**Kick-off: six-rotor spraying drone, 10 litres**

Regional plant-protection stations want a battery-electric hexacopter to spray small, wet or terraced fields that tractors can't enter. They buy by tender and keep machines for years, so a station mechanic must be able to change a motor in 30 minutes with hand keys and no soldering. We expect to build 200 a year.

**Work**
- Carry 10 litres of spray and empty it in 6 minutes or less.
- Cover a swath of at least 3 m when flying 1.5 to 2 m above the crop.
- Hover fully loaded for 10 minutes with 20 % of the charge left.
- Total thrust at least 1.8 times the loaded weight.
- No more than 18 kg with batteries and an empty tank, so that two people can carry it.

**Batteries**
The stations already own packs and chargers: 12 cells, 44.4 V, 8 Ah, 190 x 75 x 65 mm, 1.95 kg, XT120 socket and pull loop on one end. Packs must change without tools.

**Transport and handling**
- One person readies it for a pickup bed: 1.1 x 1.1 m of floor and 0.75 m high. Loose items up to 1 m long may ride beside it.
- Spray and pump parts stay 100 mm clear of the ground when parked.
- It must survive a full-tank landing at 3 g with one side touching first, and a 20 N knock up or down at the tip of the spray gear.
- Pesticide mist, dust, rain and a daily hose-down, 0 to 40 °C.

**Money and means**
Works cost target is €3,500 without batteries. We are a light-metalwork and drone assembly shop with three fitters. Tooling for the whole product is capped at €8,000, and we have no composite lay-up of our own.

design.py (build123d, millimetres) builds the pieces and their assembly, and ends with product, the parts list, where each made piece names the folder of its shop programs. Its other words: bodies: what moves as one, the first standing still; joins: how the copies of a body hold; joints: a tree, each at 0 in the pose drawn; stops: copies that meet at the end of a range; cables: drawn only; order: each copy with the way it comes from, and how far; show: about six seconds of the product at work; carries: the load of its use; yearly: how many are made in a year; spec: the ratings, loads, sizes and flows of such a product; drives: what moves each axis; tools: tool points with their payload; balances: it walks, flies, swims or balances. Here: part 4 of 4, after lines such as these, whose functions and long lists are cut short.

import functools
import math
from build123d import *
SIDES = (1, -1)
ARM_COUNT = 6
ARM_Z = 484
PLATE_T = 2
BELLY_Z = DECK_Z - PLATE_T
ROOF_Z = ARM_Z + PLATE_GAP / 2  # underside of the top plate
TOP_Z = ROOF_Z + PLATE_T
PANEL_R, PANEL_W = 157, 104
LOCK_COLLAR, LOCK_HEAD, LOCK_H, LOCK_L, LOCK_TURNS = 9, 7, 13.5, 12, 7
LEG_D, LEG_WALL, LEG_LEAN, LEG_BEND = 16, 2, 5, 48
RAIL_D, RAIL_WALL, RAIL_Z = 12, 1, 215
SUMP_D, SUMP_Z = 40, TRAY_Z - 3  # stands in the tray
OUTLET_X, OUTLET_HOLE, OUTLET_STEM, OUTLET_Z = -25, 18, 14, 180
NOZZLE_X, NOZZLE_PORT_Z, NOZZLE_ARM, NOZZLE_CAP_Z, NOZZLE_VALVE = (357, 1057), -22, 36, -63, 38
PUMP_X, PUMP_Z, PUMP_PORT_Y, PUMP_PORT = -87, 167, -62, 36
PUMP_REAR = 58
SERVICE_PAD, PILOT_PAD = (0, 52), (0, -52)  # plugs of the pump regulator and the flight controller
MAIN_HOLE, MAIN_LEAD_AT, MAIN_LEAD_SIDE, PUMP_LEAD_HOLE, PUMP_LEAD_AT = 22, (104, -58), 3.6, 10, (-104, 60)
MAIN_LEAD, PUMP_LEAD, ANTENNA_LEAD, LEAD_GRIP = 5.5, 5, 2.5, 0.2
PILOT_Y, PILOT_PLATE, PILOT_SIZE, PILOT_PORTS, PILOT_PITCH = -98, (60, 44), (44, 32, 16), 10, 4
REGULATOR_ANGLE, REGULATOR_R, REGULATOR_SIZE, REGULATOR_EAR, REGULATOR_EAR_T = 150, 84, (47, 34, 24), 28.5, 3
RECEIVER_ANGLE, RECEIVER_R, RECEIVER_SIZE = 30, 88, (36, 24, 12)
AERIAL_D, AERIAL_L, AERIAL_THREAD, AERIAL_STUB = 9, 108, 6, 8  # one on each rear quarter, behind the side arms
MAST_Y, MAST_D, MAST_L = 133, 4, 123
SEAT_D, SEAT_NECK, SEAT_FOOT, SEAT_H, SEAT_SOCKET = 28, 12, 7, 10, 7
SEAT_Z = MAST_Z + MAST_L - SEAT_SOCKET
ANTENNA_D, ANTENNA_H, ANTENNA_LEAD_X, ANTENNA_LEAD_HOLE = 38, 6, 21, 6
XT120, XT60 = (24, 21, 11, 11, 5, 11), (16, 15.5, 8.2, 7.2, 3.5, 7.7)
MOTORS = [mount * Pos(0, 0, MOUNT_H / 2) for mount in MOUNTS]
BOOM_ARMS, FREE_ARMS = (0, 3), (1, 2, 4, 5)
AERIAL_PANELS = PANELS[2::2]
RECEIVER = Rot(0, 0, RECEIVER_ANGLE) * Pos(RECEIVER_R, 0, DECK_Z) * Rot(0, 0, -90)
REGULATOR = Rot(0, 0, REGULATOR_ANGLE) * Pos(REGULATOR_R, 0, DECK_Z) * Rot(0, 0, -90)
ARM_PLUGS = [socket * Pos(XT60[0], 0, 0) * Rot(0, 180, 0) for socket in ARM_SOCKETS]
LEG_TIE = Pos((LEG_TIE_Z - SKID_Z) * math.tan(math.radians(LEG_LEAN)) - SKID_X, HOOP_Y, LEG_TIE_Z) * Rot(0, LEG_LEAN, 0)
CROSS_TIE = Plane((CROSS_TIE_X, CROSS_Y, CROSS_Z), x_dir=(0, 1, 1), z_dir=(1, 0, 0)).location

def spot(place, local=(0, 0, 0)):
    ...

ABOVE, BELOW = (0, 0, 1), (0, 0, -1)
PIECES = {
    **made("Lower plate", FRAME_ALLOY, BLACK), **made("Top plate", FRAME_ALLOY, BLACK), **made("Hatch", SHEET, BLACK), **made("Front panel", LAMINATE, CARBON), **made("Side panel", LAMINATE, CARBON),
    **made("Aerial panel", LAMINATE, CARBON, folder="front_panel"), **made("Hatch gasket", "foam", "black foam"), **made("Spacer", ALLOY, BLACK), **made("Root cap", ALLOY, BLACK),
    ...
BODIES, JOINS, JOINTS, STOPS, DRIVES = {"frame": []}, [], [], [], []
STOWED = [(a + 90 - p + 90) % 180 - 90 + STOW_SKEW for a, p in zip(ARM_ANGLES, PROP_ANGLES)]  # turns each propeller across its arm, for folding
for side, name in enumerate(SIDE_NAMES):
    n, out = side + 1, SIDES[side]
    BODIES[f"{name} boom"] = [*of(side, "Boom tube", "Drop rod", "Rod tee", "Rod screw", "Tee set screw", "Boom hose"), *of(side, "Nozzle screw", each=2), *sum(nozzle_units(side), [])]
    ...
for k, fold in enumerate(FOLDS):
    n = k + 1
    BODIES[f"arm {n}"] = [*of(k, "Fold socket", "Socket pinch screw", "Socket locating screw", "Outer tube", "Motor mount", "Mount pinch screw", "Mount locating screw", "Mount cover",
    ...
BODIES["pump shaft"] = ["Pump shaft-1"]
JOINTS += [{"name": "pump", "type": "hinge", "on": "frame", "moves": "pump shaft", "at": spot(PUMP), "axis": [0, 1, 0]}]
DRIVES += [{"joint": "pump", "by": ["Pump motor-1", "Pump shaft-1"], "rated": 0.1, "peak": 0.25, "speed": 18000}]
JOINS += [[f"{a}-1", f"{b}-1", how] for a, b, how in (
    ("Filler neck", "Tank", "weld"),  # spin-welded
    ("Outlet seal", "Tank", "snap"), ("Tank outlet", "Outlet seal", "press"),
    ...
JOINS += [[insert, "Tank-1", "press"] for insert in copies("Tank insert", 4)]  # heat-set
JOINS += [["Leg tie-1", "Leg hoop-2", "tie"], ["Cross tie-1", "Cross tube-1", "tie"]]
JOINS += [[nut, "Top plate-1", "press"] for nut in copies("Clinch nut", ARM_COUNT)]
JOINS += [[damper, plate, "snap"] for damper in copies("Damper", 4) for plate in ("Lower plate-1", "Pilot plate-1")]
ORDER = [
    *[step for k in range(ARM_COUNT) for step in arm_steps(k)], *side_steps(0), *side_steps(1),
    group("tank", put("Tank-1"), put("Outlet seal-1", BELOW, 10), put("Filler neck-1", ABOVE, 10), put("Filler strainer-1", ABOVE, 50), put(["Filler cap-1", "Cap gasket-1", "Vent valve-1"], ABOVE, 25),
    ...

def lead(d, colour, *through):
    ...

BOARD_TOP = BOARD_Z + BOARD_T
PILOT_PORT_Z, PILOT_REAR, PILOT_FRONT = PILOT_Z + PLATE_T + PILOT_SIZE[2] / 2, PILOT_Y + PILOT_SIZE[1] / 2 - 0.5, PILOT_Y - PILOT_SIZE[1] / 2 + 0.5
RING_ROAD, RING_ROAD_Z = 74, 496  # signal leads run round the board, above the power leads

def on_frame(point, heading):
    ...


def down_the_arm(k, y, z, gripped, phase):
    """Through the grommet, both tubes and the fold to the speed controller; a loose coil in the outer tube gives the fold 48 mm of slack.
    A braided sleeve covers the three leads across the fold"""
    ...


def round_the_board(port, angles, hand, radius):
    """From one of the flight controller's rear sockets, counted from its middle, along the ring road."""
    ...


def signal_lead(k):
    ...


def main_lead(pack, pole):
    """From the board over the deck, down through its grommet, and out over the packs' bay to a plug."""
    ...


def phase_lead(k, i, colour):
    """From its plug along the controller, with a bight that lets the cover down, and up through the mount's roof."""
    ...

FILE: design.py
def aerial_lead(side, *via):
    return lead(1.2, "black", ("frame", RECEIVER, (6 - 18 * side, 8, RECEIVER_SIZE[2]), ABOVE), *via, ("frame", AERIAL_PANELS[side], (0, 0, PLATE_T - AERIAL_STUB), ABOVE))


# Supply rails
#   44.4 V: two 12S 8 Ah packs in parallel, 200 A each, with their own protection; 65 A in all in loaded hover, 225 A for seconds at full thrust.
#           Each has its own XT120 plug and 10 AWG pair to J1 of the power board, which so carry 33 A and 113 A; in hover one pack alone flies the machine.
#   12 V:   pump regulator, 6 A, fed from J8 of the board behind a 3 A fuse.
#   5 V:    converter on the power board behind its own fuse, 1.5 A, from J9 to the flight controller, with the divided pack voltage; the controller passes it to receiver, antenna and lamp.
# Loads
#   Motors 1 to 6: 45 A peak in the winding, which takes 37 A from the rail (11 A in hover); each from the 60 A controller in its mount by three plugged phase wires.
#           A 14 AWG pair from an XT60 socket, J2 to J7, each behind its own 50 A fuse, and a pulse lead from the flight controller run through the arm.
#   Pump: 12 V 4 A from the regulator by a two-core lead down the left rear leg; the regulator's pulse and empty-tank lead goes to the flight controller.
#   Receiver, antenna with compass, status lamp: one lead each to the flight controller; a coaxial lead joins each aerial to the receiver.
#   The radio's disarm switch stops all drives; there is no stop button.
CABLES = [
    *[lead(3.5, colour, ("frame", ARM_PLUGS[k], (0, s * XT60[3] / 2, 0), (-1, 0, 0)), *down_the_arm(k, s * 3.5, -5, (s * 1.8, -0.4), 270 + 30 * s))
      for k in range(ARM_COUNT) for s, colour in zip(SIDES, ("red", "black"))],
    *[signal_lead(k) for k in range(ARM_COUNT)],
    *[phase_lead(k, i, colour) for k in range(ARM_COUNT) for i, colour in enumerate(("red", "yellow", "black"))],
    *[main_lead(pack, pole) for pack in range(2) for pole in range(2)],
    *[lead(2, colour, on_frame((SERVICE_PAD[0] + s * 1.25, SERVICE_PAD[1], BOARD_TOP), ABOVE), on_frame((-14, SERVICE_PAD[1] - 6 - s, BOARD_TOP + 16), (-1, -0.4, 0)),
           ("frame", REGULATOR, (12 - s, -REGULATOR_SIZE[1] / 2, 20), (0, 1, 0))) for s, colour in zip(SIDES, ("red", "black"))],
    lead(3, "black", on_frame((*PILOT_PAD, BOARD_TOP), ABOVE), on_frame((-1, PILOT_PAD[1] - 12, BOARD_TOP + 16), (0, -1, 0)), on_frame((-0.5 * PILOT_PITCH, PILOT_REAR, PILOT_PORT_Z), (0, -1, 0))),
    lead(2, "white", *round_the_board(-1.5, range(-112, -173, -30), -1, RING_ROAD - 14), ("frame", REGULATOR, (-12, -REGULATOR_SIZE[1] / 2, 20), (0, 1, 0))),
    lead(2, "white", *round_the_board(1.5, range(-68, 0, 30), 1, RING_ROAD - 8), ("frame", RECEIVER, (10, -4, RECEIVER_SIZE[2]), BELOW)),
    aerial_lead(0, ("frame", RECEIVER, (4, 22, 22), (0, 1, 0))),
    aerial_lead(1, *[("frame", Rot(0, 0, a), (r, 0, RING_ROAD_Z), (out, 1, 0)) for a, r, out in ((56, 88, 0), (90, 86, 0), (120, 88, 0.3), (140, 114, 2))]),
    lead(2, "black", on_frame((PILOT_PITCH / 2, PILOT_FRONT, PILOT_PORT_Z), (0, -1, 0)), on_frame((0, -PANEL_R - PLATE_T / 2, ARM_Z), (0, -1, 0))),
    lead(ANTENNA_LEAD, "black", on_frame((0.5 * PILOT_PITCH, PILOT_REAR, PILOT_PORT_Z), (0, 1, 0)), on_frame((10, -50, RING_ROAD_Z + 2), (0, 1, 0)), on_frame((14, 70, RING_ROAD_Z + 2), (0, 1, 0)),
         on_frame((ANTENNA_LEAD_X, MAST_Y - 12, ROOF_Z - 11), (0, 1, 0)), on_frame((ANTENNA_LEAD_X, MAST_Y, ROOF_Z + 1), ABOVE), on_frame((10, MAST_Y + 2, TOP_Z + 22), (-0.5, 0, 1)),
         on_frame((0, MAST_Y + 3.6, TOP_Z + 50), ABOVE), on_frame((0, MAST_Y + 3.6, SEAT_Z - 22), ABOVE), on_frame((0, MAST_Y + 16, SEAT_Z + SEAT_H), ABOVE)),
    lead(PUMP_LEAD, "black", ("frame", REGULATOR, (0, REGULATOR_SIZE[1] / 2, 17), (0, 1, 0)), on_frame((*PUMP_LEAD_AT, BELLY_Z + 1), BELOW),
         on_frame((-121, 72, 447), (-1, 0.6, 0)), on_frame((-158, 82, 440), (-1, 0.1, -0.8)), on_frame((-173, 83, 395), BELOW), on_frame((-170, 84, 310), BELOW),
         ("frame", LEG_TIE, ((LEG_D + PUMP_LEAD) / 2, 0, 0), BELOW), on_frame((-168, 70, 216), (1, -1, -0.5)), ("frame", CROSS_TIE, ((RAIL_D + PUMP_LEAD) / 2, 0, 0), ABOVE),
         on_frame((-102, 72, 203), (0.4, 1, -0.3)), on_frame((-92, 88, 188), (0.2, 0, -1)), on_frame((PUMP_X, PUMP_REAR, PUMP_Z + 6), (0, -1, 0))),
]

SPIN = {f"rotor {k + 1}": 1 if k % 2 else -1 for k in range(ARM_COUNT)}
UNLOCKED = {**{f"lock {k + 1}": 360 * LOCK_TURNS for k in FREE_ARMS}, **{f"rotor {k + 1}": STOWED[k] for k in FREE_ARMS}}
FOLDED = {f"fold {k + 1}": 90 for k in FREE_ARMS}
FULL_THRUST = 88  # newtons a rotor

product = {
    "name": "Six-rotor crop sprayer, 10 litres",
    "yearly": 200,
    "pieces": PIECES,
    "bodies": BODIES,
    "joins": JOINS,
    "joints": JOINTS,
    "stops": STOPS,
    "drives": DRIVES,
    "tools": [{"on": "Tank-1", "at": [-8, 17, 310], "payload_kg": 10}],  # the middle of the liquid
    "balances": True,
    "cables": CABLES,
    "order": ORDER,
    "carries": [{"on": ["Tank-1"], "newtons": 100}],  # ten litres
    "show": [
        {"move": UNLOCKED, "seconds": 0.5},
        {"move": FOLDED, "seconds": 1},
        {"move": dict.fromkeys(FOLDED, 0), "seconds": 1},
        {"move": dict.fromkeys(UNLOCKED, 0), "seconds": 0.5},
        {"move": {name: 360 * hand for name, hand in SPIN.items()}, "seconds": 1},
        {"move": {**{name: 2880 * hand for name, hand in SPIN.items()}, "pump": 1800}, "seconds": 3, "steady": True},
    ],
    "spec": {
        "grams": 15300,
        "volts": 44.4,
        "watts": 2900,
        "loads": [{"in": "Tank-1", "bar": 0.05},  # vented: only its own head of liquid
                  {"on": "Motor mount-2", "newtons": FULL_THRUST, "way": ABOVE, "at": spot(MOTORS[1])}],
        "flows": [{"of": "water", "bar": 3.5, "in": [OUTLET_X, 0, SUMP_Z - 10], "out": [s * x, 0, RAIL_Z + NOZZLE_CAP_Z - 12], "bore": 4} for s in SIDES for x in NOZZLE_X],
    },
}
